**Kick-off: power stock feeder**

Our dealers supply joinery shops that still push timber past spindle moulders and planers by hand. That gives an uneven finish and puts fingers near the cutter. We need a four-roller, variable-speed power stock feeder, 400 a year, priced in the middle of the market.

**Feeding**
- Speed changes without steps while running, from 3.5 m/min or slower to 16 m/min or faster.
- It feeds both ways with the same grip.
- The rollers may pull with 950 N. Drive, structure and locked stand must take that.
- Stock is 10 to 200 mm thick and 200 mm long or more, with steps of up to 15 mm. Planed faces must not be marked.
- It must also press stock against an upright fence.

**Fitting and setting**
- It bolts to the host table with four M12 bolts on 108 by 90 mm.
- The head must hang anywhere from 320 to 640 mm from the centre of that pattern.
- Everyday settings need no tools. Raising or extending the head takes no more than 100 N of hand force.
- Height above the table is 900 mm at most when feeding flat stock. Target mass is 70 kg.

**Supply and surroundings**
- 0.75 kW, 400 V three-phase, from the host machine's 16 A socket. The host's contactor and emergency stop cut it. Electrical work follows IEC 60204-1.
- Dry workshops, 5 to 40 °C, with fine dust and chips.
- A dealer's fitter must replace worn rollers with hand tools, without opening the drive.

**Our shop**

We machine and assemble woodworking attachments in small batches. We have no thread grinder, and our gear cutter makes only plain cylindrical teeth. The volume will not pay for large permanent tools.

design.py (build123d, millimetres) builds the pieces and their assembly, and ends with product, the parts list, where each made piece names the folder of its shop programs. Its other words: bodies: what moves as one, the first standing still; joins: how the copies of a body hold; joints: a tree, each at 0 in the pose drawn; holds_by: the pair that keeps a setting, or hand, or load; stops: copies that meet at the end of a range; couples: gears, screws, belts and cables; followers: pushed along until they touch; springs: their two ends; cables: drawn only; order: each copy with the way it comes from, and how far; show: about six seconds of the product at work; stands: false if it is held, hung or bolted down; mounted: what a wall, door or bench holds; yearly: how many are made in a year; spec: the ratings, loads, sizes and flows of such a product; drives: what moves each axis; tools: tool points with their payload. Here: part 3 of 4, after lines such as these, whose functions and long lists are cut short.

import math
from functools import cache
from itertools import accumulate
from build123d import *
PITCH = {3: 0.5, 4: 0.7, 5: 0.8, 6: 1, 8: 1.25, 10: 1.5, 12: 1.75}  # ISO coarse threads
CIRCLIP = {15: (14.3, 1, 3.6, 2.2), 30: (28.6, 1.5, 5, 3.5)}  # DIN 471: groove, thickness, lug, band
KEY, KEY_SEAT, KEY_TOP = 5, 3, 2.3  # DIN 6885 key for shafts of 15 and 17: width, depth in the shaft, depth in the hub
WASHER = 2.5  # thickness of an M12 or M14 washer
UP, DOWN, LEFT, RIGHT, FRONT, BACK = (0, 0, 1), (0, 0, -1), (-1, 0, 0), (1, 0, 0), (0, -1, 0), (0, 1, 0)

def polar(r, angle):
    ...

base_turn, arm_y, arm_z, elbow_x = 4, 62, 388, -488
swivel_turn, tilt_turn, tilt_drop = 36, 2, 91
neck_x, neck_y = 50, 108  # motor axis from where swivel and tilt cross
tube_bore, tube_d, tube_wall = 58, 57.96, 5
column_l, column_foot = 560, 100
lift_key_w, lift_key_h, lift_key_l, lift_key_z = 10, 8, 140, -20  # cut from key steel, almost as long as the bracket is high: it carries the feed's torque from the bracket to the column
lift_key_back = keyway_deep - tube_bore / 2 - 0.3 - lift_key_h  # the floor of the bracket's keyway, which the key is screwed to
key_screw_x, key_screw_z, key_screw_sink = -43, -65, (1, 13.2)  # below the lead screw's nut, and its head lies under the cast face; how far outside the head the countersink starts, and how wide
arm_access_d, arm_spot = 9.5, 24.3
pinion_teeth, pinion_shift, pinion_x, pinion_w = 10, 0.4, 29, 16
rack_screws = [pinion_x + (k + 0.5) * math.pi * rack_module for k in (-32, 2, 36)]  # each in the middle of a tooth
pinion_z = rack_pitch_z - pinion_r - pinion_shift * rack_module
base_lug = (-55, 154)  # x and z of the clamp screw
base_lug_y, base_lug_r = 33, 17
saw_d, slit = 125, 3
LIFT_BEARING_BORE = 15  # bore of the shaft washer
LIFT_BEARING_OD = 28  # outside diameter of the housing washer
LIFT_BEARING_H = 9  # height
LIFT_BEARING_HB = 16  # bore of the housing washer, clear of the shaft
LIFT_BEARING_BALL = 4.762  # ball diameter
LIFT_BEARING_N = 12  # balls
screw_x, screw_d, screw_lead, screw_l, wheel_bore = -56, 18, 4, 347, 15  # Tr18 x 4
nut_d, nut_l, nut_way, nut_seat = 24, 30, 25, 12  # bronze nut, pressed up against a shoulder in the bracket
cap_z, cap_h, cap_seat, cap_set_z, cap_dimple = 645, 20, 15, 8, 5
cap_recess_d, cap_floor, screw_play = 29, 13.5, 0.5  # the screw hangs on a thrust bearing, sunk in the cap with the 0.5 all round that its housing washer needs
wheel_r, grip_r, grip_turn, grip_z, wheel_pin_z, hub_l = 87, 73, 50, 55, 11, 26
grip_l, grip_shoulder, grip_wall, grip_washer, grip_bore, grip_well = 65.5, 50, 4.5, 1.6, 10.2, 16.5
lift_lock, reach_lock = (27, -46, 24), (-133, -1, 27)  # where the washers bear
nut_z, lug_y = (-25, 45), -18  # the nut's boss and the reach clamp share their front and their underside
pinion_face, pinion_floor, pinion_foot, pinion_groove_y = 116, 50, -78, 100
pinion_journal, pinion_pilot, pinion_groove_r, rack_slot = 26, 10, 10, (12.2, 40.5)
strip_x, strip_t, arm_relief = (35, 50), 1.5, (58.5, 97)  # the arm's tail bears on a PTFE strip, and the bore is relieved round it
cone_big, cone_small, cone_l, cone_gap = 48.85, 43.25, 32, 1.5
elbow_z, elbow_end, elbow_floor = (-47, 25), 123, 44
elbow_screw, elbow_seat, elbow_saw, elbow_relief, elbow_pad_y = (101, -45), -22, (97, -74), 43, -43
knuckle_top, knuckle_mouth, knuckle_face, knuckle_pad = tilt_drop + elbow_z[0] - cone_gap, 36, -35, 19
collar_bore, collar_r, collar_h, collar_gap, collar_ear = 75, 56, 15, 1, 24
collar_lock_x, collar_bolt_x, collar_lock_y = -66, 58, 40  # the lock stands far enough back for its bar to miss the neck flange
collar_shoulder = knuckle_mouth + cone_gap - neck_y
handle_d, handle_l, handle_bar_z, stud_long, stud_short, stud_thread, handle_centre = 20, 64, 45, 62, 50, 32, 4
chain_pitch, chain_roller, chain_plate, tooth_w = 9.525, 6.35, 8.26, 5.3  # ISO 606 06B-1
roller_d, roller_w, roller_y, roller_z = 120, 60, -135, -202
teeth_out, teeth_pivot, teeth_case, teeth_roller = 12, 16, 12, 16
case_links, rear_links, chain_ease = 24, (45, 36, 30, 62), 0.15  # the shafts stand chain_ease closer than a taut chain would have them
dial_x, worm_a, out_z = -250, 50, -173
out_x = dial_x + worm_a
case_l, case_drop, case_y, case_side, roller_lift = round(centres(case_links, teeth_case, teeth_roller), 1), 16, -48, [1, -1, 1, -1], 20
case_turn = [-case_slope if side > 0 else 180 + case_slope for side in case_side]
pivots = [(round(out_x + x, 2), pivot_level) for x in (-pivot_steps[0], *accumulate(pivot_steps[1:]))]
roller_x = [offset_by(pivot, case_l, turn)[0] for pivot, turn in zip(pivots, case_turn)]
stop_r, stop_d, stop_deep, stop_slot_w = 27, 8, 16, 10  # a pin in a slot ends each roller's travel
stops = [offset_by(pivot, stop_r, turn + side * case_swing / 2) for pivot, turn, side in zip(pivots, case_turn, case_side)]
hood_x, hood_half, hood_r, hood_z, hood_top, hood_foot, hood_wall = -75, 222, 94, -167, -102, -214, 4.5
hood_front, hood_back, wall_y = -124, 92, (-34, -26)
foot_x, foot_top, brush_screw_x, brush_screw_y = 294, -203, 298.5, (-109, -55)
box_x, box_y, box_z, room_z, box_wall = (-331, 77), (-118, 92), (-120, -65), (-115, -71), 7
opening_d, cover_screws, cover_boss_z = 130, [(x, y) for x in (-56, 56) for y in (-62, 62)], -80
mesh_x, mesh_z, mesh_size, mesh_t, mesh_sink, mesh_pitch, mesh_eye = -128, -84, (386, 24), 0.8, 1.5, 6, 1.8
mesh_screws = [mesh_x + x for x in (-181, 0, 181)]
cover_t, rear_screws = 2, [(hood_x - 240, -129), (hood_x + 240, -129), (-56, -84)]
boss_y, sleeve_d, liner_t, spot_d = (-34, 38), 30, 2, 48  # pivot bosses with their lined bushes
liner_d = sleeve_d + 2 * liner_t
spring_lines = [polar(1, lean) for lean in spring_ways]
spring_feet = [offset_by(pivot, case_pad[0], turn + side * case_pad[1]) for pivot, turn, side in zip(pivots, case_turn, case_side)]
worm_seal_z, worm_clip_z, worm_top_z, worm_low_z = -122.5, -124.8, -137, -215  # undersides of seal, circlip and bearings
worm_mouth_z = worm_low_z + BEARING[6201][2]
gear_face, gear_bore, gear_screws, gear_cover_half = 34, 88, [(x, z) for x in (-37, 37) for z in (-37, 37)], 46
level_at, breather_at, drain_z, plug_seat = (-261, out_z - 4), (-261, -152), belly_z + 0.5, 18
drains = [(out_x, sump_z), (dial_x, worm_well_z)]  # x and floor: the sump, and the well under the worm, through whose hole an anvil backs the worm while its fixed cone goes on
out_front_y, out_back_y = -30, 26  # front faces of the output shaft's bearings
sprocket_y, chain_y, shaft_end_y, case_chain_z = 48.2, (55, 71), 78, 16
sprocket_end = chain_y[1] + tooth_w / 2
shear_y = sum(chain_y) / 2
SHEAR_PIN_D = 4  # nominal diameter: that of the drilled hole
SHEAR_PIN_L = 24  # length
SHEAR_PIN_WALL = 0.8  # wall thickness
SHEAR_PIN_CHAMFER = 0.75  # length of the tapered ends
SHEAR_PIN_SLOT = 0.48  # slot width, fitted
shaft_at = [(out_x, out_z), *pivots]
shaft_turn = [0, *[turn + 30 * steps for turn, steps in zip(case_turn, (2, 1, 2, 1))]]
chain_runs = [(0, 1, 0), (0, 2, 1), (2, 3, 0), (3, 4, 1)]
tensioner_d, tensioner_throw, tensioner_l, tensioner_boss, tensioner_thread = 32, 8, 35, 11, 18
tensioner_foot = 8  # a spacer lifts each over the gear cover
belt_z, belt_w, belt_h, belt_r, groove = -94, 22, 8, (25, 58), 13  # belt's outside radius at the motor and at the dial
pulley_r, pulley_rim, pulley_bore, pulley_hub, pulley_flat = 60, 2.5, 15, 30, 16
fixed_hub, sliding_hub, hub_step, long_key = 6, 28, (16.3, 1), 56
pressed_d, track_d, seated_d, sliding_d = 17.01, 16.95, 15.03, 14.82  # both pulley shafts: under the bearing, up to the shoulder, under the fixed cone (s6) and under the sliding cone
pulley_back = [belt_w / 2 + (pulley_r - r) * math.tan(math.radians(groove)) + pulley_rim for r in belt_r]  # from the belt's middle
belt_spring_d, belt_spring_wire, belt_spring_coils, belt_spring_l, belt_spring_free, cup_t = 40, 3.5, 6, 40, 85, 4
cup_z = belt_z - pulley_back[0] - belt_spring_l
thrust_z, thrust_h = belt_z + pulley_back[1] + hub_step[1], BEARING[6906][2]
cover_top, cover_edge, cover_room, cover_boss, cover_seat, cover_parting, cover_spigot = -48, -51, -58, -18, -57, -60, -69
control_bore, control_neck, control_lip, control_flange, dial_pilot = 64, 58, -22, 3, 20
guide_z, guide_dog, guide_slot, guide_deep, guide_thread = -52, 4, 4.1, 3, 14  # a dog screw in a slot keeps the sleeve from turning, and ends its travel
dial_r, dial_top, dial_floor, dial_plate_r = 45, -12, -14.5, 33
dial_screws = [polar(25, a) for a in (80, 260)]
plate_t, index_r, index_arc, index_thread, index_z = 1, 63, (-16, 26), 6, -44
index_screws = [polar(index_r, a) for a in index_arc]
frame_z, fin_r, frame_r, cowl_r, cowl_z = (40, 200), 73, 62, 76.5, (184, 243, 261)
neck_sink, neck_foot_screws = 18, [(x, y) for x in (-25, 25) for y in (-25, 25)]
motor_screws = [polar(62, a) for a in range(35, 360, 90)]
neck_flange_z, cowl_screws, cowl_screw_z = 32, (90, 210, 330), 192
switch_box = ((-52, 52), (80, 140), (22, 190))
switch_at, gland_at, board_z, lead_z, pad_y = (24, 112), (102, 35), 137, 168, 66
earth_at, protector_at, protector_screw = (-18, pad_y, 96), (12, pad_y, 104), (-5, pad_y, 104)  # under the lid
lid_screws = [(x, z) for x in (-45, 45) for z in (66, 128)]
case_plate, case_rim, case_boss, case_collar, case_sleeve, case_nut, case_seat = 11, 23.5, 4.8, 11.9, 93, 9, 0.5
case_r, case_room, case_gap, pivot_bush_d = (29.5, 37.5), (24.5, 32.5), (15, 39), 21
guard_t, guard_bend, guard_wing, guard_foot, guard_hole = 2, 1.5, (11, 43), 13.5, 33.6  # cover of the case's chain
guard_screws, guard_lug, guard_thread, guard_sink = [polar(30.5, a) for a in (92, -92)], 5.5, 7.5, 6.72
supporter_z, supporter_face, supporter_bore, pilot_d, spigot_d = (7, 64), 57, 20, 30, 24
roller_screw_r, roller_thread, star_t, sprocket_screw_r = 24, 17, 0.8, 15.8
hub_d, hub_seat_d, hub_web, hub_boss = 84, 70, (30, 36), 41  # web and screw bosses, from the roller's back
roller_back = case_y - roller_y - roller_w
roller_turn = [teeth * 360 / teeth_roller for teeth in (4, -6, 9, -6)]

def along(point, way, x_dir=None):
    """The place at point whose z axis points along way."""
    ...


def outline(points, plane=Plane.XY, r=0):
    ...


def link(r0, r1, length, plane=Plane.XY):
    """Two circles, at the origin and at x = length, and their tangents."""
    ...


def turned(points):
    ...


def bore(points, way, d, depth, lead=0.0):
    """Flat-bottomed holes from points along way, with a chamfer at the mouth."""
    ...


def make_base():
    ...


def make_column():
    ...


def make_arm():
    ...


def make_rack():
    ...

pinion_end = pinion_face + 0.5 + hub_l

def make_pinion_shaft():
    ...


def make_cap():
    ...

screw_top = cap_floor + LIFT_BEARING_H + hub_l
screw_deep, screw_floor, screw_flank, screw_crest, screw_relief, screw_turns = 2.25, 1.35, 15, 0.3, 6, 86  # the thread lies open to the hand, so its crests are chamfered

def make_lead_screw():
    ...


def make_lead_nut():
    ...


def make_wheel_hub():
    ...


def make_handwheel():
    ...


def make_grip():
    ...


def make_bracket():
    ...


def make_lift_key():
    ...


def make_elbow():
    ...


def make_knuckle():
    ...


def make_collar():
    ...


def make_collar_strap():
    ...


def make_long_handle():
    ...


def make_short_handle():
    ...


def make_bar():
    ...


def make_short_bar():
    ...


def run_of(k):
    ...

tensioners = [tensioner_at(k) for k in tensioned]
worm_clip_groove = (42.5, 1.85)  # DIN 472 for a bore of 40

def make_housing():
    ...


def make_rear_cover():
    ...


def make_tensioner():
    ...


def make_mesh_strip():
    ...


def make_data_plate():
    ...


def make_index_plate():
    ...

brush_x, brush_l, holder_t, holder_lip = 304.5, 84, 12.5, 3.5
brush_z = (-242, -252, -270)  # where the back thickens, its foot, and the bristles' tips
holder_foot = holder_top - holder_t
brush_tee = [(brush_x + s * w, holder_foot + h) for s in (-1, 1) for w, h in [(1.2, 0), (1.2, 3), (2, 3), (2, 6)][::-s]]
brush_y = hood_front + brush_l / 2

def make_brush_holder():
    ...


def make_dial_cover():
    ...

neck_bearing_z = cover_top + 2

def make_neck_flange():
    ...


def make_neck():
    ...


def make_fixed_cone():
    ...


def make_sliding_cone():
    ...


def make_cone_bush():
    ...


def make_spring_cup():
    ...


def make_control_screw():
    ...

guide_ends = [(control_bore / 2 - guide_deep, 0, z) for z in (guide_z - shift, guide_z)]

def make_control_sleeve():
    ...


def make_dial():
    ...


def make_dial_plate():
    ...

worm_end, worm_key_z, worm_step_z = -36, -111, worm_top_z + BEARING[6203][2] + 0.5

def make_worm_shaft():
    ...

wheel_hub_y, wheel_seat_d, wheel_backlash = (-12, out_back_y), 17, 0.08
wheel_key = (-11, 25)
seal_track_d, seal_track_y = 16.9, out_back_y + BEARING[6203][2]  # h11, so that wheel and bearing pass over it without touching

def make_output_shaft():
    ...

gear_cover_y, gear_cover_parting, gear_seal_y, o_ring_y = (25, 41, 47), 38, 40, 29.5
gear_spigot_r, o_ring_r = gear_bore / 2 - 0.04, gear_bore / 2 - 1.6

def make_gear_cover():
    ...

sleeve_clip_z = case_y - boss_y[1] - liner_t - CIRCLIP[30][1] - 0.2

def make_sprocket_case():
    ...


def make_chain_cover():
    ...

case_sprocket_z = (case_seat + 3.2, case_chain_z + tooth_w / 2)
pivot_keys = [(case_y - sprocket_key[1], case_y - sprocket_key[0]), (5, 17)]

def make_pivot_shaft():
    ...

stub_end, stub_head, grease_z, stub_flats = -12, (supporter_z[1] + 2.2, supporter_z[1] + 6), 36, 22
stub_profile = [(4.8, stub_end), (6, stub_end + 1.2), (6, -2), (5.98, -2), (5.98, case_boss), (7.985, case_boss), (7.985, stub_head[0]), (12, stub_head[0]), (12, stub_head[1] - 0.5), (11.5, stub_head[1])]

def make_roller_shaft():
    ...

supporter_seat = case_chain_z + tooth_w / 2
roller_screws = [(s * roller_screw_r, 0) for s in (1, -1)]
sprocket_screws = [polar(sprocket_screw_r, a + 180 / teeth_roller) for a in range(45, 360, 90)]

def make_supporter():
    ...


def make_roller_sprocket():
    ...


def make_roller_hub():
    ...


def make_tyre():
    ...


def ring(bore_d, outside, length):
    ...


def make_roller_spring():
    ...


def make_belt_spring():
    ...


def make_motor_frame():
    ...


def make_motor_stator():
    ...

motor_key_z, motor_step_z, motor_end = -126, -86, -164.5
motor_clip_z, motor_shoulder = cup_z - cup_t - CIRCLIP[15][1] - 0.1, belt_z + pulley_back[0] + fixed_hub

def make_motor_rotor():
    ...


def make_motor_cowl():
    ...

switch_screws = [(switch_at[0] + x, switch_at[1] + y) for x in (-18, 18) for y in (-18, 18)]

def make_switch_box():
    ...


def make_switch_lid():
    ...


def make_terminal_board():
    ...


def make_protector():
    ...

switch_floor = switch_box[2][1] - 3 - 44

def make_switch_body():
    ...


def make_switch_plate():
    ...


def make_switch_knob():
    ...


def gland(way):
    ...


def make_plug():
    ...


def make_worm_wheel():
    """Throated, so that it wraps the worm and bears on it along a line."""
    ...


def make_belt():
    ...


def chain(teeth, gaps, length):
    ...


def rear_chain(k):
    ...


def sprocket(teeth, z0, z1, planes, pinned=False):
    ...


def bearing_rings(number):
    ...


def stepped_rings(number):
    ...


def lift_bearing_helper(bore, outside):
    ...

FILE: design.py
def make_lift_bearing_housing_washer():
    return lift_bearing_helper(LIFT_BEARING_HB, LIFT_BEARING_OD)


def make_lift_bearing_balls():
    with BuildPart() as balls:
        Cylinder((LIFT_BEARING_BORE + LIFT_BEARING_OD) / 4 + 0.58 * LIFT_BEARING_BALL, 0.35 * LIFT_BEARING_BALL)  # the cage
        Cylinder((LIFT_BEARING_BORE + LIFT_BEARING_OD) / 4 - 0.58 * LIFT_BEARING_BALL, LIFT_BEARING_H, mode=Mode.SUBTRACT)
        with PolarLocations((LIFT_BEARING_BORE + LIFT_BEARING_OD) / 4, LIFT_BEARING_N):
            Sphere(LIFT_BEARING_BALL / 2)
    return Pos(0, 0, LIFT_BEARING_H / 2) * balls.part


def make_lift_bearing_shaft_washer():
    return Location((0, 0, LIFT_BEARING_H), (180, 0, 0)) * lift_bearing_helper(LIFT_BEARING_BORE, LIFT_BEARING_OD - 0.2)


def make_shear_pin_pin():
    with BuildPart() as pin:
        with Locations((0, 0, -SHEAR_PIN_L / 2)):
            Cylinder(SHEAR_PIN_D / 2, SHEAR_PIN_L)
            chamfer(pin.edges().filter_by(GeomType.CIRCLE), SHEAR_PIN_CHAMFER, 0.5 * SHEAR_PIN_WALL)
            Cylinder(SHEAR_PIN_D / 2 - SHEAR_PIN_WALL, SHEAR_PIN_L, mode=Mode.SUBTRACT)
        with Locations((0, -SHEAR_PIN_D / 2, -SHEAR_PIN_L / 2)):
            Box(SHEAR_PIN_SLOT, SHEAR_PIN_D, SHEAR_PIN_L, mode=Mode.SUBTRACT)
    return pin.part


def bush(d, outside, length):
    r, wall = outside / 2 + 0.02, (outside - d) / 2  # sold to s7, for a press in H7
    return turned([(d / 2, wall), (outside / 2 + wall, wall), (outside / 2 + wall, 0), (r, 0), (r, wall + 0.4 - length), (r - 0.4, wall - length), (d / 2, wall - length)])


def make_case_liner():
    r, foot = liner_d / 2 + 0.02, liner_t - 16  # sold oversize, for a press in H7
    return turned([(sleeve_d / 2, 0.5), (sleeve_d / 2 + 1.5, liner_t), (21, liner_t), (21, 0), (r, 0), (r, foot + 1), (r - 0.4, foot), (sleeve_d / 2, foot)])


def make_guide_strip():
    with BuildPart() as part:
        add(ring(tube_bore, tube_bore + 2 * strip_t, strip_x[1] - strip_x[0]))
        Box(40, rack_slot[0] + 2, 40, align=(Align.MIN, Align.CENTER, Align.CENTER), mode=Mode.SUBTRACT)
    return part.part


def shaft_seal(d, outside):
    r = outside / 2 + 0.1  # the rubber coat is oversize, and is squeezed in the bore
    return turned([(r, 0), (r, 7), (r - 1.5, 7), (r - 1.5, 1.5), (d / 2 + 2.5, 1.5), (d / 2 + 2, 6), (d / 2 + 0.6, 6), (d / 2, 5), (d / 2, 4.5), (d / 2 + 1, 0)])

def circlip(d):
    root, thick, lug, band = CIRCLIP[d]
    with BuildPart() as part:
        with BuildSketch():
            with Locations((0, 0.2 * band)):
                Circle(root / 2 + 0.8 * band)
            with Locations((0, -0.3 * root)):
                Rectangle(10, 0.2 * root + lug - 0.5, align=(Align.CENTER, Align.MAX))
            Circle(root / 2, mode=Mode.SUBTRACT)
            Rectangle(3.3, root, align=(Align.CENTER, Align.MAX), mode=Mode.SUBTRACT)
        extrude(amount=thick)
    return part.part


def make_bore_circlip():
    with BuildPart() as part:
        with BuildSketch():
            Circle(worm_clip_groove[0] / 2)
            with Locations((0, -0.8)):
                Circle(worm_clip_groove[0] / 2 - 3.1, mode=Mode.SUBTRACT)
            Rectangle(7, 30, align=(Align.CENTER, Align.MAX), mode=Mode.SUBTRACT)
        extrude(amount=1.75)
    return part.part


def make_o_ring():
    with BuildPart() as part:
        Torus(o_ring_r + 0.8, 1)
    return part.part


def key(length):
    """Lies in the seat of a shaft along z, from z = 0; x = 0 is the seat's floor."""
    with BuildPart() as part:
        with BuildSketch(Plane.YZ):
            with Locations((0, length / 2)):
                SlotOverall(length, KEY, rotation=90)
        extrude(amount=KEY)
    return part.part


def shank(m, length):
    return [(0, -length), (m / 2 - 0.1 * m, -length), (m / 2, 0.1 * m - length)]


def socket(af, top, deep):
    with BuildSketch(Plane.XY.offset(top)) as sketch:
        RegularPolygon(af / 2, 6, major_radius=False)
    extrude(sketch.sketch, -deep, mode=Mode.SUBTRACT)


def cap_screw(m, length):
    r, af = {4: (3.5, 3), 5: (4.25, 4), 6: (5, 5), 8: (6.5, 6), 10: (8, 8)}[m]
    with BuildPart() as part:
        add(turned([*shank(m, length), (m / 2, 0), (r, 0), (r, 0.9 * m), (r - 0.1 * m, m), (0, m)]))
        socket(af, m, 0.55 * m)
    return part.part


def pan_screw(m, length):
    r, high = {3: (2.8, 2.4), 4: (4, 3.1)}[m]
    with BuildPart() as part:
        add(turned([*shank(m, length), (m / 2, 0), (r, 0), (r, 0.45 * high), (0.6 * r, high), (0, high)]))
        with Locations(Location((0, 0, high)), Location((0, 0, high), (0, 0, 90))):
            Box(m, 0.2 * m, high, mode=Mode.SUBTRACT)
    return part.part


def sunk_screw(m, length):
    with BuildPart() as part:
        add(turned([*shank(m, length), (m / 2, -0.62 * m), (1.12 * m, 0), (0, 0)]))
        socket({3: 2, 5: 3, 8: 5}[m], 0, 0.4 * m)
    return part.part


def set_screw(m, length, dog=0.0, dog_l=0.0):
    tip = [(0, -length), (dog / 2, -length), (dog / 2, dog_l - length), (m / 2, dog_l - length + 0.1 * m)] if dog else shank(m, length)
    with BuildPart() as part:
        add(turned([*tip, (m / 2, 0), (0, 0)]))
        socket(m / 2, 0, 0.4 * m)
    return part.part


def hexagon(af, high, m=0):
    with BuildPart() as part:
        with BuildSketch():
            RegularPolygon(af / 2, 6, major_radius=False)
        extrude(amount=high)
        add(turned([(m / 2, 0), (af / 2, 0), (0.6 * af, 0.06 * af), (0.6 * af, high - 0.06 * af), (af / 2, high), (m / 2, high)]), mode=Mode.INTERSECT)
    return part.part


def make_roller_screw():
    with BuildPart() as part:
        add(hexagon(13, 5.3))
        add(turned([*shank(8, 25), (4, 0), (0, 0)]))
    return part.part


def make_grip_screw():
    with BuildPart() as part:
        add(turned([*shank(8, 13), (4, 0), (5, 0), (5, grip_shoulder), (8, grip_shoulder), (8, grip_shoulder + 7), (0, grip_shoulder + 7)]))
        socket(5, grip_shoulder + 7, 4)
    return part.part


def make_nipple():
    with BuildPart() as part:
        add(hexagon(7, 3))
        add(turned([*shank(6, 5.5), (3, 0), (2.2, 3), (2.2, 6), (3.25, 7.5), (3.25, 9), (2, 10.5), (0, 10.5)]))
    return part.part


pinion_lock_l, pinion_lock_dog = 20, 4


def make_pinion_lock():
    """A clamping lever whose dog presses on the floor of the pinion's groove."""
    with BuildPart() as part:
        add(turned([(0, -pinion_lock_l), (2.75, -pinion_lock_l), (2.75, pinion_lock_dog - pinion_lock_l), (4, pinion_lock_dog + 0.8 - pinion_lock_l), (4, 0), (7, 0), (9, 12), (9, 32), (7, 34), (0, 34)]))
        extrude(link(8, 5, 58, Plane.XY.offset(25)), 5, both=True)
    return part.part


def make_oil_plug():
    with BuildPart() as part:
        add(turned([*shank(10, 8), (5, 0), (7, 0), (7, 3), (0, 3)]))
        socket(5, 3, 5)
    return part.part


def make_breather():
    with BuildPart() as part:
        add(hexagon(14, 5))
        add(turned([*shank(10, 8), (5, 0), (5, 5), (5.5, 7), (5.5, 10), (4, 11), (0, 11)]))
        bore([(0, 0, -8)], UP, 3, 14)
    return part.part


def make_rear_screw():
    with BuildPart() as part:
        add(turned([*shank(6, 12), (3, 0), (5.25, 0), (5.25, 0.5), (4.7, 1.4), (3.7, 2.5), (2.3, 3.3), (0, 3.3)]))
        socket(4, 3.3, 2.1)
    return part.part


bristles = [(brush_x + s * w, z) for s in (1, -1) for w, z in [(1.3, brush_z[1] + 6), (1.3, brush_z[1]), (2.2, brush_z[2])][::s]]


def make_brush_back():
    with BuildPart() as part:
        with BuildSketch(Plane.XZ):
            add(outline([(brush_x - 2, holder_foot), *brush_tee, (brush_x + 2, holder_foot), (brush_x + 2, brush_z[0] + 5), (brush_x + 6, brush_z[0] - 2), (brush_x + 6, brush_z[1]), (brush_x - 2.5, brush_z[1]), (brush_x - 2.5, brush_z[0]), (brush_x - 2, brush_z[0])]))
            add(outline(bristles), mode=Mode.SUBTRACT)
        extrude(amount=brush_l / 2, both=True)
    return part.part


def make_brush():
    with BuildPart() as part:
        extrude(outline(bristles, Plane.XZ), brush_l / 2, both=True)
    return part.part


# ======== Places

BASE = Rotation(0, 0, base_turn)
BRACKET = Pos(0, 0, arm_z)
ARM = Pos(0, arm_y, arm_z)
ELBOW = Pos(elbow_x, arm_y, arm_z)
KNUCKLE = Pos(elbow_x, arm_y, arm_z - tilt_drop) * Rotation(0, 0, swivel_turn)
HEAD = KNUCKLE * Rotation(0, tilt_turn, 0) * Pos(neck_x, neck_y, 0)
DIAL = HEAD * Pos(dial_x, 0, 0)
OUTPUT = HEAD * along((out_x, 0, out_z), BACK, RIGHT)
CASES = [HEAD * along((x, case_y, z), FRONT, RIGHT) * Rotation(0, 0, turn) for (x, z), turn in zip(pivots, case_turn)]
PIVOTS = [case * Rotation(0, 0, turn - own) for case, turn, own in zip(CASES, shaft_turn[1:], case_turn)]
STUBS = [case * Pos(case_l, 0, 0) for case in CASES]
ROLLERS = [stub * Rotation(0, 0, turn) for stub, turn in zip(STUBS, roller_turn)]
CHAINS = [HEAD * along((shaft_at[a][0], chain_y[plane], shaft_at[a][1]), FRONT, RIGHT) * Rotation(0, 0, run_of(k)[0]) for k, (a, _, plane) in enumerate(chain_runs)]
HOODS = [HEAD * Location((hood_x, brush_y, 0), (0, 0, turn)) for turn in (180, 0)]
SPRINGS = [HEAD * along((x, case_y, z), (u, 0, v)) for (x, z), (u, v) in zip(spring_feet, spring_lines)]
TENSIONERS = [HEAD * along((x, gear_face, z), BACK, (u, 0, v)) for (x, z), turn in tensioners for u, v in [polar(1, turn)]]
PLUGS = [HEAD * along((level_at[0], gear_face, level_at[1]), BACK), *[HEAD * along((x, 0, drain_z), DOWN) for x, _ in drains], HEAD * along((breather_at[0], gear_face, breather_at[1]), BACK, UP)]
SLIDERS = [HEAD * Pos(0, 0, belt_z - pulley_back[0]), DIAL * Pos(0, 0, belt_z + pulley_back[1]) * Rotation(180, 0, 0)]
LIFT_SCREW = Location((screw_x, 0, cap_z), (0, 0, grip_turn))
NUT = Location((screw_x, 0, arm_z + nut_seat), (0, 0, grip_turn + (arm_z + nut_seat - LIFT_SCREW.position.Z + screw_relief + screw_lead / 2) % screw_lead * 360 / screw_lead))
PINION = BRACKET * along((pinion_x, 0, pinion_z), BACK, UP) * Rotation(0, 0, -3 * 360 / pinion_teeth)
WHEELS = [LIFT_SCREW * Pos(0, 0, screw_top - hub_l), PINION * Pos(0, 0, pinion_end - hub_l)]
GRIP = WHEELS[0] * Pos(grip_r, 0, grip_z + 0.5 + grip_washer)
FLIP = Rotation(180, 0, 0)
# The six locks: where the washer lies, with the bar along x, and how far the bar is slid
LOCKS = [BASE * along((base_lug[0], base_lug_y, base_lug[1]), BACK, UP), ELBOW * Pos(0, 0, elbow_z[1]), KNUCKLE * along((0, knuckle_face, 0), FRONT, RIGHT),
         BRACKET * along(lift_lock, RIGHT, UP), BRACKET * Pos(*reach_lock), HEAD * along((collar_lock_x, collar_lock_y, 0), BACK, RIGHT)]
bar_slide = [-15, -5, 1, -3, -30, -21.5]
BARS = [place * along((slid, 0, WASHER + handle_bar_z), RIGHT) for place, slid in zip(LOCKS, bar_slide)]
plug_place = along((-600, 620, 28), LEFT)


def at(place, x=0.0, y=0.0, z=0.0):
    return [round(v, 3) for v in (place * Pos(x, y, z)).position]


def way(place, direction=UP):
    return [round(v, 6) for v in (place * Pos(*direction)).position - place.position]


if __name__ == "__main__":
    handwheel, wheel_hub, bar, long_handle, short_handle = make_handwheel(), make_wheel_hub(), make_bar(), make_long_handle(), make_short_handle()
    fixed_cone, sliding_cone, case, pivot_shaft, roller_shaft = make_fixed_cone(), make_sliding_cone(), make_sprocket_case(), make_pivot_shaft(), make_roller_shaft()
    supporter, roller_sprocket, hub, tyre, spring = make_supporter(), make_roller_sprocket(), make_roller_hub(), make_tyre(), make_roller_spring()
    holder, brush, brush_back, nipple, roller_screw, chain_cover = make_brush_holder(), make_brush(), make_brush_back(), make_nipple(), make_roller_screw(), make_chain_cover()
    case_chain, pivot_bush, roller_bush = chain((teeth_case, teeth_roller), (0, 0), case_l), bush(15, pivot_bush_d, 15), bush(16, supporter_bore, 16)
    case_sprocket = sprocket(teeth_case, *case_sprocket_z, [case_chain_z])
    pivot_sprocket = sprocket(teeth_pivot, sprocket_y, sprocket_end, chain_y)
    b6001, b6202, b6203 = map(bearing_rings, (6001, 6202, 6203))
    b6201, b6906 = map(stepped_rings, (6201, 6906))
    cone_bush, liner, tensioner, oil_plug, rear_screw = make_cone_bush(), make_case_liner(), make_tensioner(), make_oil_plug(), make_rear_screw()
    clip15, clip30, key12, key20, key56 = circlip(15), circlip(30), key(12), key(20), key(long_key)
    washer8, washer12, copper_ring, lock_washer, nut12, pin = ring(8.4, 16, grip_washer), ring(13, 24, WASHER), ring(10.2, 14, 1), ring(12.2, 21.1, WASHER), hexagon(18, 6, 12), ring(3, 5, 36)
    dowel, star_washer, spacer = turned([(0, 0), (3.2, 0), (4, 0.8), (4, 23.2), (3.2, 24), (0, 24)]), ring(8.4, 15, star_t), ring(8.4, 16, tensioner_foot)
    m4x16, m4x20, m5x10, m5x16, m5x20, m6x20, m8x60 = cap_screw(4, 16), cap_screw(4, 20), cap_screw(5, 10), cap_screw(5, 16), cap_screw(5, 20), cap_screw(6, 20), cap_screw(8, 60)
    pan3, pan4x8, pan4x10, pan4x16, sunk3, sunk8 = pan_screw(3, 6), pan_screw(4, 8), pan_screw(4, 10), pan_screw(4, 16), sunk_screw(3, 8), sunk_screw(8, 25)
    assembly = Compound(children=[
        BASE * make_base(),  # Base-1
        Pos(0, 0, column_foot) * make_column(),  # Column-1
        Pos(0, 0, cap_z) * make_cap(),  # Cap-1
        along((0, tube_d / 2 + 8, cap_z + cap_set_z), BACK) * set_screw(8, 8),  # Cap set screw-1
        LIFT_SCREW * make_lead_screw(),  # Lead screw-1
        LIFT_SCREW * ring(15, 28, WASHER),  # Thrust washer-1
        LIFT_SCREW * Pos(0, 0, cap_floor) * make_lift_bearing_housing_washer(),  # Lift bearing seat-1
        LIFT_SCREW * Pos(0, 0, cap_floor) * make_lift_bearing_balls(),  # Lift bearing balls-1
        LIFT_SCREW * Pos(0, 0, cap_floor) * make_lift_bearing_shaft_washer(),  # Lift bearing race-1
        *[place * handwheel for place in WHEELS],  # Handwheel
        *[place * wheel_hub for place in WHEELS],  # Wheel hub
        *[place * along((-18, 0, wheel_pin_z), RIGHT) * pin for place in WHEELS],  # Wheel pin
        GRIP * Pos(0, 0, 0.25) * make_grip(),  # Grip-1
        GRIP * make_grip_screw(),  # Grip screw-1
        GRIP * Pos(0, 0, -grip_washer) * washer8,  # Grip washer-1
        GRIP * Location((0, 0, -grip_washer - grip_wall - 6.8), (0, 0, 30)) * hexagon(13, 6.8, 8),  # Grip nut-1
        BRACKET * make_bracket(),  # Bracket-1
        NUT * make_lead_nut(),  # Lead nut-1
        ARM * along((strip_x[0], 0, 0), RIGHT, DOWN) * make_guide_strip(),  # Guide strip-1
        BRACKET * along((lift_key_back, 0, lift_key_z), RIGHT, UP) * make_lift_key(),  # Lift key-1
        BRACKET * along((key_screw_x, 0, key_screw_z), LEFT) * sunk_screw(5, 16),  # Key screw-1
        PINION * make_pinion_shaft(),  # Pinion shaft-1
        BRACKET * along((pinion_x, pinion_groove_y, pinion_z - pinion_groove_r - 25.5), DOWN) * set_screw(8, 25, 5.5, 4),  # Pinion screw-1
        BRACKET * Pos(pinion_x, pinion_groove_y, pinion_foot - 4) * hexagon(13, 4, 8),  # Pinion nut-1
        BRACKET * along((pinion_x + pinion_groove_r + 0.2 + pinion_lock_l, pinion_groove_y, pinion_z), RIGHT, DOWN) * make_pinion_lock(),  # Pinion lock-1
        ARM * make_arm(),  # Arm-1
        ARM * make_rack(),  # Rack-1
        *[ARM * Pos(x, 0, -arm_spot) * m5x10 for x in rack_screws],  # Rack screw
        ELBOW * make_elbow(),  # Elbow-1
        ELBOW * along((*elbow_screw, elbow_seat), DOWN) * cap_screw(10, 50),  # Elbow screw-1
        KNUCKLE * make_knuckle(),  # Knuckle-1
        HEAD * make_collar(),  # Collar-1
        HEAD * make_collar_strap(),  # Collar strap-1
        HEAD * along((collar_bolt_x, collar_ear, 0), BACK) * cap_screw(10, 45),  # Collar bolt-1
        *[place * washer12 for place in LOCKS],  # Lock washer
        *[place * Pos(0, 0, WASHER) * long_handle for place in (*LOCKS[:3], LOCKS[5])],  # Long handle
        *[place * Pos(0, 0, WASHER) * short_handle for place in LOCKS[3:5]],  # Short handle
        *[place * bar for place in BARS[:5]],  # Bar
        BARS[5] * make_short_bar(),  # Short bar-1
        HEAD * make_housing(),  # Housing-1
        HEAD * Pos(0, hood_back, 0) * make_rear_cover(),  # Rear cover-1
        *[HEAD * along((x, hood_back + cover_t, z), BACK) * rear_screw for x, z in rear_screws],  # Rear screw
        HEAD * along((mesh_x, box_y[0] + mesh_sink, mesh_z), FRONT, RIGHT) * make_mesh_strip(),  # Mesh strip-1
        *[HEAD * along((x, box_y[0] + mesh_sink - mesh_t, mesh_z), FRONT) * pan3 for x in mesh_screws],  # Mesh screw
        HEAD * Pos(-121, 16, box_z[1]) * make_data_plate(),  # Data plate-1
        *[place * holder for place in HOODS],  # Brush holder
        *[place * brush_back for place in HOODS],  # Brush back
        *[place * brush for place in HOODS],  # Brush
        *[place * along((brush_screw_x, y - brush_y, holder_foot), DOWN) * m4x20 for place in HOODS for y in brush_screw_y],  # Brush screw
        HEAD * make_neck_flange(),  # Neck flange-1
        HEAD * make_neck(),  # Neck-1
        *[HEAD * along((x, y, cover_room), DOWN) * sunk8 for x, y in neck_foot_screws],  # Neck screw
        *[place * Pos(x, y, cover_seat) * m6x20 for place in (HEAD, DIAL) for x, y in cover_screws],  # Cover screw
        HEAD * make_motor_frame(),  # Motor frame-1
        HEAD * make_motor_stator(),  # Motor stator-1
        HEAD * make_motor_rotor(),  # Motor rotor-1
        HEAD * make_motor_cowl(),  # Motor cowl-1
        HEAD * Pos(0, 0, 186) * b6202[0],  # Fan bearing inner-1
        HEAD * Pos(0, 0, 186) * b6202[1],  # Fan bearing outer-1
        *[HEAD * along((*polar(cowl_r, a), cowl_screw_z), (*polar(1, a), 0)) * pan4x8 for a in cowl_screws],  # Cowl screw
        *[HEAD * along((x, y, neck_flange_z), DOWN) * m5x20 for x, y in motor_screws],  # Motor screw
        HEAD * make_switch_box(),  # Switch box-1
        HEAD * make_switch_lid(),  # Switch lid-1
        *[HEAD * along((x, switch_box[1][1] + 6, z), BACK) * pan4x16 for x, z in lid_screws],  # Lid screw
        HEAD * make_terminal_board(),  # Terminal board-1
        HEAD * along(earth_at, BACK) * ring(4.3, 9, 0.8),  # Earth terminal-1
        HEAD * along(earth_at, BACK) * Pos(0, 0, 0.8) * ring(4.3, 8, 0.5),  # Earth washer-1
        HEAD * along(earth_at, BACK) * Pos(0, 0, 1.3) * pan4x8,  # Earth screw-1
        HEAD * make_protector(),  # Thermal protector-1
        HEAD * along(protector_screw, BACK) * Pos(0, 0, 0.8) * pan4x8,  # Protector screw-1
        HEAD * make_switch_body(),  # Switch body-1
        HEAD * Pos(*switch_at, switch_box[2][1]) * make_switch_plate(),  # Switch plate-1
        HEAD * Pos(*switch_at, switch_box[2][1]) * make_switch_knob(),  # Switch knob-1
        *[HEAD * Pos(x, y, switch_box[2][1] + 3) * pan4x16 for x, y in switch_screws],  # Switch screw
        HEAD * along((switch_box[0][1], *gland_at), RIGHT) * gland(30),  # Cable gland-1
        HEAD * along((switch_box[0][0], *gland_at), LEFT) * gland(3),  # Spare gland-1
        plug_place * make_plug(),  # Plug-1
        HEAD * Pos(0, 0, neck_bearing_z) * b6203[0],  # Neck bearing inner-1
        HEAD * Pos(0, 0, neck_bearing_z) * b6203[1],  # Neck bearing outer-1
        DIAL * Pos(0, 0, worm_top_z) * b6203[0],  # Bearing inner-1
        DIAL * Pos(0, 0, worm_top_z) * b6203[1],  # Bearing outer-1
        OUTPUT * Pos(0, 0, out_back_y) * b6203[0],  # Wheel bearing inner-1
        OUTPUT * Pos(0, 0, out_back_y) * b6203[1],  # Wheel bearing outer-1
        HEAD * Pos(0, 0, belt_z + pulley_back[0]) * FLIP * fixed_cone,  # Fixed cone-1
        DIAL * Pos(0, 0, belt_z - pulley_back[1]) * fixed_cone,  # Fixed cone-2
        *[place * sliding_cone for place in SLIDERS],  # Sliding cone
        *[place * cone_bush for place in SLIDERS],  # Cone bush
        *[place * Pos(pulley_bore / 2 - KEY_SEAT, 0, z) * key56 for place, z in ((HEAD, motor_key_z), (DIAL, worm_key_z))],  # Cone key
        HEAD * Pos(0, 0, motor_clip_z + 0.1) * clip15,  # Cone circlip-1
        HEAD * Pos(0, 0, cup_z) * make_belt_spring(),  # Belt spring-1
        HEAD * Pos(0, 0, cup_z - cup_t) * make_spring_cup(),  # Spring cup-1
        DIAL * Pos(0, 0, belt_z) * make_belt(),  # Belt-1
        DIAL * Pos(0, 0, thrust_z) * b6906[0],  # Thrust race-1
        DIAL * Pos(0, 0, thrust_z) * b6906[1],  # Thrust seat-1
        DIAL * make_control_sleeve(),  # Control sleeve-1
        DIAL * make_control_screw(),  # Control screw-1
        DIAL * along((guide_ends[0][0] + 16.3, 0, guide_z), RIGHT) * set_screw(6, 16, guide_dog, 3),  # Guide screw-1
        DIAL * make_dial_cover(),  # Dial cover-1
        DIAL * Pos(0, 0, index_z) * make_index_plate(),  # Index plate-1
        *[DIAL * Pos(x, y, index_z + plate_t) * pan3 for x, y in index_screws],  # Index screw
        DIAL * make_dial(),  # Dial-1
        DIAL * Pos(0, 0, dial_floor) * make_dial_plate(),  # Dial plate-1
        *[DIAL * Pos(x, y, dial_floor + plate_t) * pan4x10 for x, y in dial_screws],  # Dial screw
        DIAL * make_worm_shaft(),  # Worm shaft-1
        DIAL * Pos(0, 0, worm_mouth_z) * FLIP * b6201[0],  # Worm bearing inner-1
        DIAL * Pos(0, 0, worm_mouth_z) * FLIP * b6201[1],  # Worm bearing outer-1
        DIAL * Pos(0, 0, worm_clip_z) * make_bore_circlip(),  # Bore circlip-1
        DIAL * Pos(0, 0, worm_seal_z + 7) * FLIP * shaft_seal(track_d, 40),  # Worm seal-1
        OUTPUT * make_output_shaft(),  # Output shaft-1
        OUTPUT * make_worm_wheel(),  # Worm wheel-1
        OUTPUT * Pos(0, 0, out_front_y) * b6001[0],  # Output bearing inner-1
        OUTPUT * Pos(0, 0, out_front_y) * b6001[1],  # Output bearing outer-1
        OUTPUT * make_gear_cover(),  # Gear cover-1
        OUTPUT * Pos(0, 0, o_ring_y) * make_o_ring(),  # O-ring-1
        OUTPUT * Pos(0, 0, gear_seal_y + 7) * FLIP * shaft_seal(seal_track_d, 30),  # Output seal-1
        *[OUTPUT * Pos(x, y, gear_cover_y[1]) * m5x16 for x, y in gear_screws],  # Gear screw
        *[place * copper_ring for place in PLUGS],  # Sealing ring
        *[place * Pos(0, 0, 1) * oil_plug for place in PLUGS[:3]],  # Oil plug
        PLUGS[3] * Pos(0, 0, 1) * make_breather(),  # Breather-1
        OUTPUT * Pos(0, 0, sprocket_y) * sprocket(teeth_out, sprocket_y, sprocket_end, chain_y, True),  # Output sprocket-1
        *[place * Pos(7.5 - KEY_SEAT, 0, pivot_keys[0][0]) * key20 for place in PIVOTS],  # Key
        OUTPUT * along((SHEAR_PIN_L / 2, 0, shear_y), RIGHT, UP) * make_shear_pin_pin(),  # Shear pin-1
        OUTPUT * Pos(wheel_seat_d / 2 - KEY_SEAT, 0, wheel_key[0]) * key(wheel_key[1] - wheel_key[0]),  # Wheel key-1
        *[place * Pos(0, 0, case_y - sprocket_end - 1.05) * clip15 for place in PIVOTS],  # Rear circlip
        OUTPUT * Pos(0, 0, sprocket_end + 0.05) * clip15,  # Rear circlip-5
        CHAINS[0] * rear_chain(0),  # First chain-1
        CHAINS[1] * rear_chain(1),  # Second chain-1
        CHAINS[2] * rear_chain(2),  # Third chain-1
        CHAINS[3] * rear_chain(3),  # Fourth chain-1
        *[place * spacer for place in TENSIONERS],  # Tensioner spacer
        *[place * Pos(tensioner_throw, 0, tensioner_foot) * tensioner for place in TENSIONERS],  # Tensioner
        *[place * Pos(0, 0, tensioner_foot + tensioner_l) * washer8 for place in TENSIONERS],  # Tensioner washer
        *[place * Pos(0, 0, tensioner_foot + tensioner_l + grip_washer) * m8x60 for place in TENSIONERS],  # Tensioner screw
        *[HEAD * along((x, y, z), out) * liner for x, z in pivots for y, out in zip(boss_y, (FRONT, BACK))],  # Case liner
        *[HEAD * along((x, wall_y[0] + stop_deep, z), FRONT) * dowel for x, z in stops],  # Stop pin
        *[place * case for place in CASES],  # Sprocket case
        *[place * Pos(0, 0, sleeve_clip_z + 0.05) * clip30 for place in CASES],  # Case circlip
        *[place * end * pivot_bush for place in CASES for end in (Pos(0, 0, case_seat), Pos(0, 0, -case_sleeve) * FLIP)],  # Pivot bush
        *[place * pivot_shaft for place in PIVOTS],  # Pivot shaft
        *[place * Pos(0, 0, case_y - sprocket_y) * FLIP * pivot_sprocket for place in PIVOTS],  # Pivot sprocket
        *[place * Pos(0, 0, case_sprocket_z[0]) * case_sprocket for place in PIVOTS],  # Case sprocket
        *[place * Pos(7.5 - KEY_SEAT, 0, pivot_keys[1][0]) * key12 for place in PIVOTS],  # Short key
        *[place * Pos(0, 0, case_sprocket_z[1] + 0.05) * clip15 for place in PIVOTS],  # Front circlip
        *[place * Pos(0, 0, case_chain_z) * case_chain for place in CASES],  # Case chain
        *[place * Pos(0, 0, case_rim) * chain_cover for place in CASES],  # Chain cover
        *[place * Pos(x, y, case_rim + guard_t) * sunk3 for place in CASES for x, y in guard_screws],  # Guard screw
        *[place * spring for place in SPRINGS],  # Roller spring
        *[place * roller_shaft for place in STUBS],  # Roller shaft
        *[place * Pos(0, 0, case_nut - case_plate - WASHER) * lock_washer for place in STUBS],  # Spring washer
        *[place * Pos(0, 0, case_nut - case_plate - WASHER - 6) * nut12 for place in STUBS],  # Roller nut
        *[place * Pos(0, 0, stub_head[1]) * nipple for place in STUBS],  # Grease nipple
        *[place * supporter for place in ROLLERS],  # Supporter
        *[place * end * roller_bush for place in ROLLERS for end in (Pos(0, 0, supporter_z[1]), Pos(0, 0, supporter_z[0]) * FLIP)],  # Roller bush
        *[place * Pos(0, 0, case_chain_z) * roller_sprocket for place in ROLLERS],  # Roller sprocket
        *[place * along((x, y, supporter_seat - tooth_w), DOWN) * m4x16 for place in ROLLERS for x, y in sprocket_screws],  # Sprocket screw
        *[place * Pos(0, 0, roller_back) * hub for place in ROLLERS],  # Roller hub
        *[place * Pos(0, 0, roller_back) * tyre for place in ROLLERS],  # Tyre
        *[place * Pos(x, y, roller_back + hub_boss) * star_washer for place in ROLLERS for x, y in roller_screws],  # Roller washer
        *[place * Pos(x, y, roller_back + hub_boss + star_t) * roller_screw for place in ROLLERS for x, y in roller_screws],  # Roller screw
    ])


# ======== Product

def made(name, material, finish, **more):
    return {name: {"folder": name.lower().replace(" ", "_"), "material": material, "finish": finish, **more}}


def bought(name, sold_as, material=None, finish=None, grams=None, **more):
    return {name: {k: v for k, v in {"bought": sold_as, "material": material, "finish": finish, "grams": grams, **more}.items() if v is not None}}


def thread(d, start, end, male=False, pitch=None):
    return {"male": male, "d": d, "pitch": pitch or PITCH[d], "from": list(start), "to": list(end)}


def n(name, *numbers):
    return [f"{name}-{k}" for k in numbers]


def upto(name, count):
    return n(name, *range(1, count + 1))


def put(copies, place=None, direction=UP, travel=60, **more):
    step = {"put": [copies] if isinstance(copies, str) else copies, **more}
    return {**step, "from": way(place, direction), "travel": travel} if place else step


def hinge(name, on, moves, place, direction=UP, **more):
    return {"name": name, "type": "hinge", "on": on, "moves": moves, "at": at(place), "axis": way(place, direction), **more}


WORLD = Location()
LIGHT, DARK, GREY = "#d9d7da paint", "#2f3440 paint", "#55565e paint"
IRON, ALU, C45, FREE = "cast iron", "aluminium A356", "steel C45", "free-cutting steel 11SMnPb30"
MOTOR = "three-phase induction motor frame 80, 0.75 kW, 1400 rpm, 400 V 1.9 A, built-on type with long shaft and switch box"
SWITCH = "rotary cam switch 16 A, 3 positions 1-0-2, 3-pole reversing, plate 48 x 48"
DIAL_BEARING = "sealed ball bearing 6906-2RS, 30 x 47 x 9, greased for life"
NECK_BEARING = "sealed ball bearing 6203-2RS, 17 x 40 x 12, greased for life"
TOP_BEARING = "sealed ball bearing 6203-2RS C3, 17 x 40 x 12, greased for life"
WORM_BEARING = "deep-groove ball bearing 6201, 12 x 32 x 10, open, in the oil"
LIFT_BEARING = "thrust ball bearing 51102, 15 x 28 x 9"
BRUSH = "flexible strip brush 84 long, soft TPE back with T foot, nylon bristles"
FOUR = range(1, 5)
handles, bars = [*upto("Long handle", 3), *upto("Short handle", 2), "Long handle-4"], [*upto("Bar", 5), "Short bar-1"]


def lock(k):
    return [f"Lock washer-{k}", handles[k - 1], bars[k - 1]]

def lock_steps(k):
    return [put(f"Lock washer-{k}", LOCKS[k - 1], UP, 30), {"group": f"handle {k}", "steps": [put(handles[k - 1]), put(bars[k - 1], LOCKS[k - 1], RIGHT, 130)]}, put(f"@handle {k}", LOCKS[k - 1], UP, 70)]


def wheel_steps(k):
    return [{"group": f"handwheel {k}", "steps": [put(f"Wheel hub-{k}"), put(f"Handwheel-{k}", WHEELS[k - 1])]}, put(f"@handwheel {k}", WHEELS[k - 1], UP, 40), put(f"Wheel pin-{k}", WHEELS[k - 1], LEFT, 45)]


def unit_steps(k):
    place, pivot, both = CASES[k - 1], PIVOTS[k - 1], (2 * k - 1, 2 * k)
    return [
        {"group": f"supporter {k}", "steps": [put(f"Supporter-{k}"), put(f"Roller bush-{2 * k - 1}", place, UP, 25), put(f"Roller sprocket-{k}", place, DOWN, 25), put(n("Sprocket screw", *range(4 * k - 3, 4 * k + 1)), place, DOWN, 25), put(f"Roller bush-{2 * k}", place, DOWN, 25)]},
        {"group": f"pivot {k}", "steps": [put(f"Pivot shaft-{k}"), put(f"Short key-{k}", pivot, RIGHT, 10), put(f"Case sprocket-{k}", place, UP, 30), put(f"Front circlip-{k}", place, UP, 10)]},
        {"group": f"unit {k}", "steps": [
            put(f"Sprocket case-{k}"), put(f"Pivot bush-{2 * k - 1}", place, UP, 40), put(f"Pivot bush-{2 * k}", place, DOWN, 25), put(f"@pivot {k}", place, UP, 160), put(f"@supporter {k}", place, UP, 40),
            put(f"Roller shaft-{k}", place, UP, 90), put(f"Spring washer-{k}", place, DOWN, 20), put(f"Roller nut-{k}", place, DOWN, 20), put(f"Grease nipple-{k}", place, UP, 15), put(f"Case chain-{k}", in_place="threaded"),
            put(f"Chain cover-{k}", place, UP, 70), put(n("Guard screw", *both), place, UP, 15)]},
        put(f"@unit {k}", place, UP, 210), put(f"Case circlip-{k}", place, DOWN, 70), put(f"Key-{k}", pivot, RIGHT, 8), put(f"Pivot sprocket-{k}", place, DOWN, 65), put(f"Rear circlip-{k}", place, DOWN, 35),
        put(f"Roller spring-{k}", HEAD, FRONT, 100)]


def roller_steps(k):
    return [{"group": f"roller {k}", "steps": [put(f"Roller hub-{k}"), put(f"Tyre-{k}", CASES[k - 1], UP, 70)]}, put(f"@roller {k}", CASES[k - 1], UP, 70),
            *[put(n(name, 2 * k - 1, 2 * k), CASES[k - 1], UP, 50) for name in ("Roller washer", "Roller screw")]]


def wire(finish, *points, d=2.5):
    return {"d": d, "finish": finish, "through": [["head", at(HEAD, *p), way(HEAD, heading)] for p, heading in points]}


cores = ("#7a4a22 plastic", "black plastic", "grey plastic")
feed_point = at(HEAD, sum(roller_x) / 4, roller_y + roller_w / 2, roller_z - roller_d / 2)
product = {
    "name": "Four-roller variable-speed power stock feeder",
    "yearly": 400,
    "pieces": {
        **made("Base", IRON, LIGHT, threads=[thread(12, (base_lug[0], -slit / 2, base_lug[1]), (base_lug[0], -base_lug_y, base_lug[1]))]),
        **made("Column", "structural steel S355", "ground steel"),
        **made("Cap", IRON, LIGHT),
        **made("Lead screw", C45, "blackened steel"),
        **made("Lead nut", "phosphor bronze", "bronze"),
        **made("Handwheel", "bakelite", "black plastic"),
        **made("Wheel hub", FREE, "zinc steel"),
        **made("Grip", "acetal (POM)", "black plastic"),
        **made("Bracket", IRON, LIGHT, threads=[thread(12, (-slit / 2, *lift_lock[1:]), (-28, *lift_lock[1:])), thread(12, (*reach_lock[:2], -slit / 2), (*reach_lock[:2], nut_z[0])),
                                                thread(8, (pinion_x, pinion_groove_y, pinion_foot), (pinion_x, pinion_groove_y, pinion_z - pinion_journal / 2)),
                                                thread(8, (pinion_x + 22, pinion_groove_y, pinion_z), (pinion_x + pinion_journal / 2, pinion_groove_y, pinion_z))]),
        **made("Pinion shaft", C45, "blackened steel"),
        **made("Arm", "structural steel S355", "ground steel"),
        **made("Rack", C45, "zinc steel"),
        **made("Elbow", IRON, LIGHT),
        **made("Knuckle", IRON, GREY, threads=[thread(12, (0, 0, knuckle_top + cone_l), (0, 0, knuckle_top + cone_l - 24))]),
        **made("Collar", IRON, GREY, threads=[thread(12, (-neck_x, collar_shoulder - cone_l, 0), (-neck_x, collar_shoulder - cone_l + 24, 0)), thread(12, (collar_lock_x, -collar_gap, 0), (collar_lock_x, -collar_gap - 27, 0))]),
        **made("Collar strap", IRON, GREY),
        **made("Long handle", FREE, "chrome", threads=[thread(12, (0, 0, -stud_long), (0, 0, stud_thread - stud_long), True)]),
        **made("Short handle", FREE, "chrome", threads=[thread(12, (0, 0, -stud_short), (0, 0, stud_thread - stud_short), True)]),
        **made("Bar", C45, "chrome", set=True),
        **made("Housing", ALU, DARK),
        **made("Rear cover", "steel DC01", DARK),
        **made("Mesh strip", "aluminium 5052-H32", "aluminium"),
        **made("Data plate", "aluminium 5052-H32", "grey aluminium"),
        **made("Index plate", "aluminium 5052-H32", "grey aluminium"),
        **made("Brush holder", "aluminium 6063-T6", "black paint"),
        **made("Neck flange", ALU, DARK),
        **made("Neck", ALU, "aluminium"),
        **made("Fixed cone", ALU, "aluminium"),
        **made("Sliding cone", ALU, "aluminium"),
        **made("Cone bush", "acetal (POM)", "white plastic"),
        **made("Belt spring", "spring steel", "blackened steel"),
        **made("Spring cup", FREE, "zinc steel"),
        **made("Control sleeve", FREE, "blackened steel"),
        **made("Dial cover", ALU, DARK, threads=[thread(6, (control_bore / 2 + guide_thread, 0, guide_z), (control_bore / 2, 0, guide_z))]),
        **made("Dial", "ABS", "#e8661c plastic"),
        **made("Dial plate", "aluminium 5052-H32", "grey aluminium"),
        **made("Worm shaft", "case-hardening steel 16MnCr5", "ground steel"),  # its seats are ground; its flanks are lapped and polished in place of thread grinding
        **made("Output shaft", "alloy steel 42CrMo4", "steel"),
        **made("Gear cover", ALU, "aluminium"),
        **made("Sprocket case", IRON, "#202228 paint"),
        **made("Pivot shaft", "alloy steel 42CrMo4", "steel"),
        **made("Roller shaft", "alloy steel 42CrMo4", "blackened steel", threads=[thread(12, (0, 0, stub_end), (0, 0, stub_profile[2][1]), True)]),
        **made("Roller spring", "spring steel", "blackened steel"),
        **made("Supporter", "aluminium 6061-T6", "aluminium"),
        **made("Roller sprocket", C45, "blackened steel"),
        **made("Roller hub", ALU, "aluminium"),
        **made("Tyre", "rubber NR", "#dd9f5e rubber"),
        **made("Chain cover", "steel DC01", "#202228 paint"),
        **made("Tensioner", "phenolic laminate", "#6b4a2b plastic"),
        **made("Short bar", C45, "chrome", set=True),
        **made("Control screw", "brass C360", "brass"),
        **made("Lift key", C45, "blackened steel"),
        # A catalogue wheel, since the shop's hobber cuts no throat; it is bored and keywayed by its maker
        **bought("Worm wheel", "throated worm wheel, module 2, 40 teeth, one start right-hand, centres 50, 75 N m at 1400 rpm, bore 17, keyway 5", "tin bronze CuSn12, centrifugally cast", "bronze", 690),
        **bought("Motor frame", MOTOR, "aluminium", "#9a9a9c paint", 1900, threads=[*[thread(5, (x, y, frame_z[0]), (x, y, frame_z[0] + 16)) for x, y in motor_screws], *[thread(4, (x, y, z), (x, y - 8, z)) for x, y, z in (earth_at, protector_screw)],
                                                                                    *[thread(4, (*polar(cowl_r - 1.2, a), cowl_screw_z), (*polar(cowl_r - 11, a), cowl_screw_z)) for a in cowl_screws]]),
        **bought("Motor stator", MOTOR, "electrical steel with copper windings", "copper", 4200),
        **bought("Motor rotor", MOTOR, "steel", "steel", 2900),
        **bought("Motor cowl", MOTOR, "mild steel", "black paint", 350),
        **bought("Switch box", MOTOR, "PA6-GF30 V0", "black plastic", 200, threads=[*[thread(4, (x, switch_box[1][1], z), (x, switch_box[1][1] - 11, z)) for x, z in lid_screws],
                                                                                    *[thread(16, (x, *gland_at), (x - math.copysign(3, x), *gland_at), pitch=1.5) for x in switch_box[0]]]),
        **bought("Switch lid", MOTOR, "PA6-GF30 V0", "black plastic", 85),
        **bought("Terminal board", MOTOR, "bakelite with brass studs", "brass", 35),
        **bought("Thermal protector", "three-pole star-point thermal overload protector 400 V, for 1.9 A, opens at 120 C, stays open until the supply is cut", "bakelite with steel cap", "black plastic", 14),
        **bought("Earth terminal", "ring terminal M4 for the earth core", "copper", "tin", 0.4),
        **bought("Switch body", SWITCH, "pa6", "black plastic", 95, threads=[thread(4, (x, y, switch_floor + 44), (x, y, switch_floor + 32)) for x, y in switch_screws]),
        **bought("Switch plate", SWITCH, "abs", "grey plastic", 9),
        **bought("Switch knob", SWITCH, "pa6", "black plastic", 9),
        **bought("Cable gland", "cable gland M16 x 1.5, cable 5 to 10 mm, nylon, IP68", "pa6", "black plastic", 9, threads=[thread(16, (0, 0, 0), (0, 0, -8), True, 1.5)]),
        **bought("Spare gland", "cable gland M16 x 1.5 with blanking plug, nylon, IP68", "pa6", "black plastic", 10, threads=[thread(16, (0, 0, 0), (0, 0, -8), True, 1.5)]),
        **bought("Plug", "industrial plug IEC 60309 16 A 400 V 3P+E", "pa6", "#c0281e plastic", 140),
        **bought("Belt", "variable-speed V-belt 22 x 8, 26 deg, 750 long", "rubber", "black rubber", 140, flexible=True),
        **{piece: words for name, links in zip(("First", "Second", "Third", "Fourth", "Case"), (*rear_links, case_links))
           for piece, words in bought(f"{name} chain", f"roller chain 06B-1, simplex, {links} pitches" + ", one cranked link" * (links % 2), "steel", "grey steel", round(3.9 * links)).items()},
        **bought("Output sprocket", "double sprocket for two chains 06B-1, 12 teeth, bore 15, cross hole 4", C45, "steel", 95),
        **bought("Pivot sprocket", "double sprocket for two chains 06B-1, 16 teeth, bore 15, keyway 5", C45, "steel", 225),
        **bought("Case sprocket", "sprocket 06B-1, 12 teeth, bore 15, keyway 5", C45, "steel", 52),
        # The worm's upper bearing stands above the oil, so it has its own grease; the room between it and the seal is packed too, for the lip
        **bought("Bearing inner", TOP_BEARING, "bearing steel 100Cr6", "ground steel", 22), **bought("Bearing outer", TOP_BEARING, "bearing steel 100Cr6", "ground steel", 43),
        **bought("Wheel bearing inner", "BEARING 6203"), **bought("Wheel bearing outer", "BEARING 6203"),
        **bought("Fan bearing inner", MOTOR, "bearing steel 100Cr6", "ground steel", 17), **bought("Fan bearing outer", MOTOR, "bearing steel 100Cr6", "ground steel", 28),
        **bought("Worm bearing inner", WORM_BEARING, "bearing steel 100Cr6", "ground steel", 13), **bought("Worm bearing outer", WORM_BEARING, "bearing steel 100Cr6", "ground steel", 24),
        **bought("Output bearing inner", "BEARING 6001"), **bought("Output bearing outer", "BEARING 6001"),
        **bought("Neck bearing inner", NECK_BEARING, "bearing steel 100Cr6", "ground steel", 22), **bought("Neck bearing outer", NECK_BEARING, "bearing steel 100Cr6", "ground steel", 43),
        **bought("Thrust race", DIAL_BEARING, "bearing steel 100Cr6", "ground steel", 22), **bought("Thrust seat", DIAL_BEARING, "bearing steel 100Cr6", "ground steel", 27),
        **bought("Lift bearing race", LIFT_BEARING, "bearing steel 100Cr6", "ground steel", 9.1), **bought("Lift bearing seat", LIFT_BEARING, "bearing steel 100Cr6", "ground steel", 8.9),
        **bought("Lift bearing balls", LIFT_BEARING, "bearing steel 100Cr6 balls in a pressed steel cage", "bright steel", 6.0),
        **bought("Case liner", "flanged composite bush 30 x 34 x 16, flange 42", "mild steel strip with sintered bronze and PTFE lining", "tin-plated steel", 31),
        **bought("Guide strip", "guide strip 15 x 1.5, bronze-filled PTFE, cut 173 long", "PTFE", "#6b5a3c plastic", 10, flexible=True),
        **bought("Pivot bush", "flanged sintered bush 15 x 21 x 15, flange 27 x 3", "sintered bronze", "bronze", 21),
        **bought("Roller bush", "flanged sintered bush 16 x 20 x 16, flange 24 x 2", "sintered bronze", "bronze", 14),
        **bought("Worm seal", "rotary shaft seal 17 x 40 x 7, type AS with dust lip, nbr, greased between the lips", "rubber NBR", "black rubber", 12),
        **bought("Output seal", "rotary shaft seal 17 x 30 x 7, type A, nbr", "rubber NBR", "black rubber", 7),
        **bought("O-ring", "ORING 84x2", "rubber NBR"),
        **bought("Oil plug", "screw plug DIN908 M10x1, steel, hexagon socket 5", "mild steel S235", "zinc steel", 7, threads=[thread(10, (0, 0, -1.5), (0, 0, -8), True, 1)]),
        **bought("Breather", "gearbox breather valve M10 x 1, spring-closed, opens at 0.1 bar", "brass", "brass", 13, threads=[thread(10, (0, 0, -1.5), (0, 0, -8), True, 1)]),
        **bought("Sealing ring", "flat sealing ring DIN 7603 10 x 14 x 1, copper, for M10", "copper, annealed", "copper", 0.64),
        **bought("Grease nipple", "straight cone-head grease nipple M6, 7 across flats", "zinc steel", "zinc steel", 3, threads=[thread(6, (0, 0, -5.5), (0, 0, 0), True)]),
        **bought("Bore circlip", "bore circlip DIN 472 40 x 1.75, groove 42.5 x 1.85", "spring steel", "blackened steel", 5, flexible=True),
        **bought("Case circlip", "shaft circlip DIN 471 30 x 1.5, groove 28.6 x 1.6", "spring steel", "blackened steel", 3.3, flexible=True),
        **bought("Cone circlip", "shaft circlip DIN 471 15 x 1, groove 14.3 x 1.1", "spring steel", "blackened steel", 0.7, flexible=True),
        **bought("Rear circlip", "shaft circlip DIN 471 15 x 1, groove 14.3 x 1.1", "spring steel", "blackened steel", 0.7, flexible=True),
        **bought("Front circlip", "shaft circlip DIN 471 15 x 1, groove 14.3 x 1.1", "spring steel", "blackened steel", 0.7, flexible=True),
        **bought("Cone key", "parallel key DIN 6885 A 5 x 5 x 56", C45, "steel", 11),
        **bought("Wheel key", "parallel key DIN 6885 A 5 x 5 x 36", C45, "steel", 6.9),
        **bought("Key", "parallel key DIN 6885 A 5 x 5 x 20", C45, "steel", 3.7),
        **bought("Short key", "parallel key DIN 6885 A 5 x 5 x 12", C45, "steel", 2.1),
        **bought("Wheel pin", "slotted spring pin ISO 8752 5 x 36, heavy duty", "spring steel", "blackened steel", 3.3),
        **bought("Shear pin", "slotted spring pin ISO 8752 4 x 24, heavy duty, 11.24 kN", "spring steel", "oiled spring steel", 1.411),
        **bought("Tensioner spacer", "round steel spacer M8 x 8, bore 8.4, outside 16", "mild steel S235", "zinc steel", 9),
        **bought("Stop pin", "ISO2338 8x24"),
        **bought("Brush back", BRUSH, "TPE", "black rubber", 14), **bought("Brush", BRUSH, "pa6", "#ece6f0 plastic", 4),
        **bought("Grip screw", "shoulder screw 10 x 50, M8, ISO 7379, 12.9", "steel", "blackened steel", 44, threads=[thread(8, (0, 0, 0), (0, 0, -13), True)]),
        **bought("Key screw", "ISO10642 M5x16"),
        **bought("Pinion screw", "dog point set screw ISO 4028 M8 x 25", "steel", "blackened steel", 7.5, threads=[thread(8, (0, 0, 0), (0, 0, -21), True)]),
        **bought("Pinion lock", "adjustable clamping lever 63 long, stud M8 x 20 with dog point 5.5 x 4", "steel", "black paint", 120, threads=[thread(8, (0, 0, 0), (0, 0, pinion_lock_dog - pinion_lock_l), True)]),
        **bought("Guide screw", "dog point set screw ISO 4028 M6 x 16", "steel", "blackened steel", 2.7, threads=[thread(6, (0, 0, 0), (0, 0, -13), True)]),
        **bought("Spring washer", "spring lock washer M12, DIN 127 B, 12.2 x 21.1 x 2.5", "spring steel", "zinc steel", 4),
        **bought("Roller washer", "serrated lock washer DIN 6798 A M8, 8.4 x 15 x 0.8", "spring steel", "zinc steel", 0.8),
        **bought("Earth washer", "serrated lock washer DIN 6798 A M4, 4.3 x 8 x 0.5", "spring steel", "zinc steel", 0.14),
        **bought("Thrust washer", "plain washer ISO 7089 M14, 15 x 28 x 2.5, hardened", "steel", "zinc steel", 8.6),
        **bought("Lock washer", "ISO7089 M12"), **bought("Grip washer", "ISO7089 M8"), **bought("Grip nut", "ISO4032 M8"), **bought("Pinion nut", "ISO4035 M8"), **bought("Roller nut", "ISO4035 M12"),
        **bought("Cap set screw", "ISO4026 M8x8"), **bought("Rack screw", "ISO4762 M5x10"), **bought("Elbow screw", "ISO4762 M10x50"), **bought("Collar bolt", "ISO4762 M10x45"),
        **bought("Brush screw", "ISO4762 M4x20"), **bought("Neck screw", "ISO10642 M8x25"), **bought("Cover screw", "ISO4762 M6x20", finish="zinc steel"), **bought("Motor screw", "ISO4762 M5x20"),
        **bought("Gear screw", "ISO4762 M5x16"), **bought("Sprocket screw", "ISO4762 M4x16"), **bought("Roller screw", "ISO4017 M8x25", finish="zinc steel"),
        **bought("Guard screw", "ISO10642 M3x8"), **bought("Protector screw", "ISO7045 M4x8"), **bought("Rear screw", "ISO7380 M6x12"), **bought("Index screw", "ISO7045 M3x6"),
        **bought("Tensioner screw", "ISO4762 M8x60"), **bought("Tensioner washer", "ISO7089 M8"),
        **bought("Mesh screw", "ISO7045 M3x6"), **bought("Cowl screw", MOTOR, "steel", "zinc steel", 1.6, threads=[thread(4, (0, 0, 0), (0, 0, -8), True)]), **bought("Earth screw", "ISO7045 M4x8"),
        **bought("Lid screw", "ISO7045 M4x16"), **bought("Switch screw", "ISO7045 M4x16"), **bought("Dial screw", "ISO7045 M4x10"),
    },
    "bodies": {
        "base": ["Base-1", "Plug-1", *lock(1)],
        "column": ["Column-1", "Cap-1", "Cap set screw-1", "Lift bearing seat-1"],
        "lift screw": ["Lead screw-1", "Thrust washer-1", "Lift bearing race-1", "Handwheel-1", "Wheel hub-1", "Wheel pin-1", "Grip screw-1", "Grip washer-1", "Grip nut-1"],
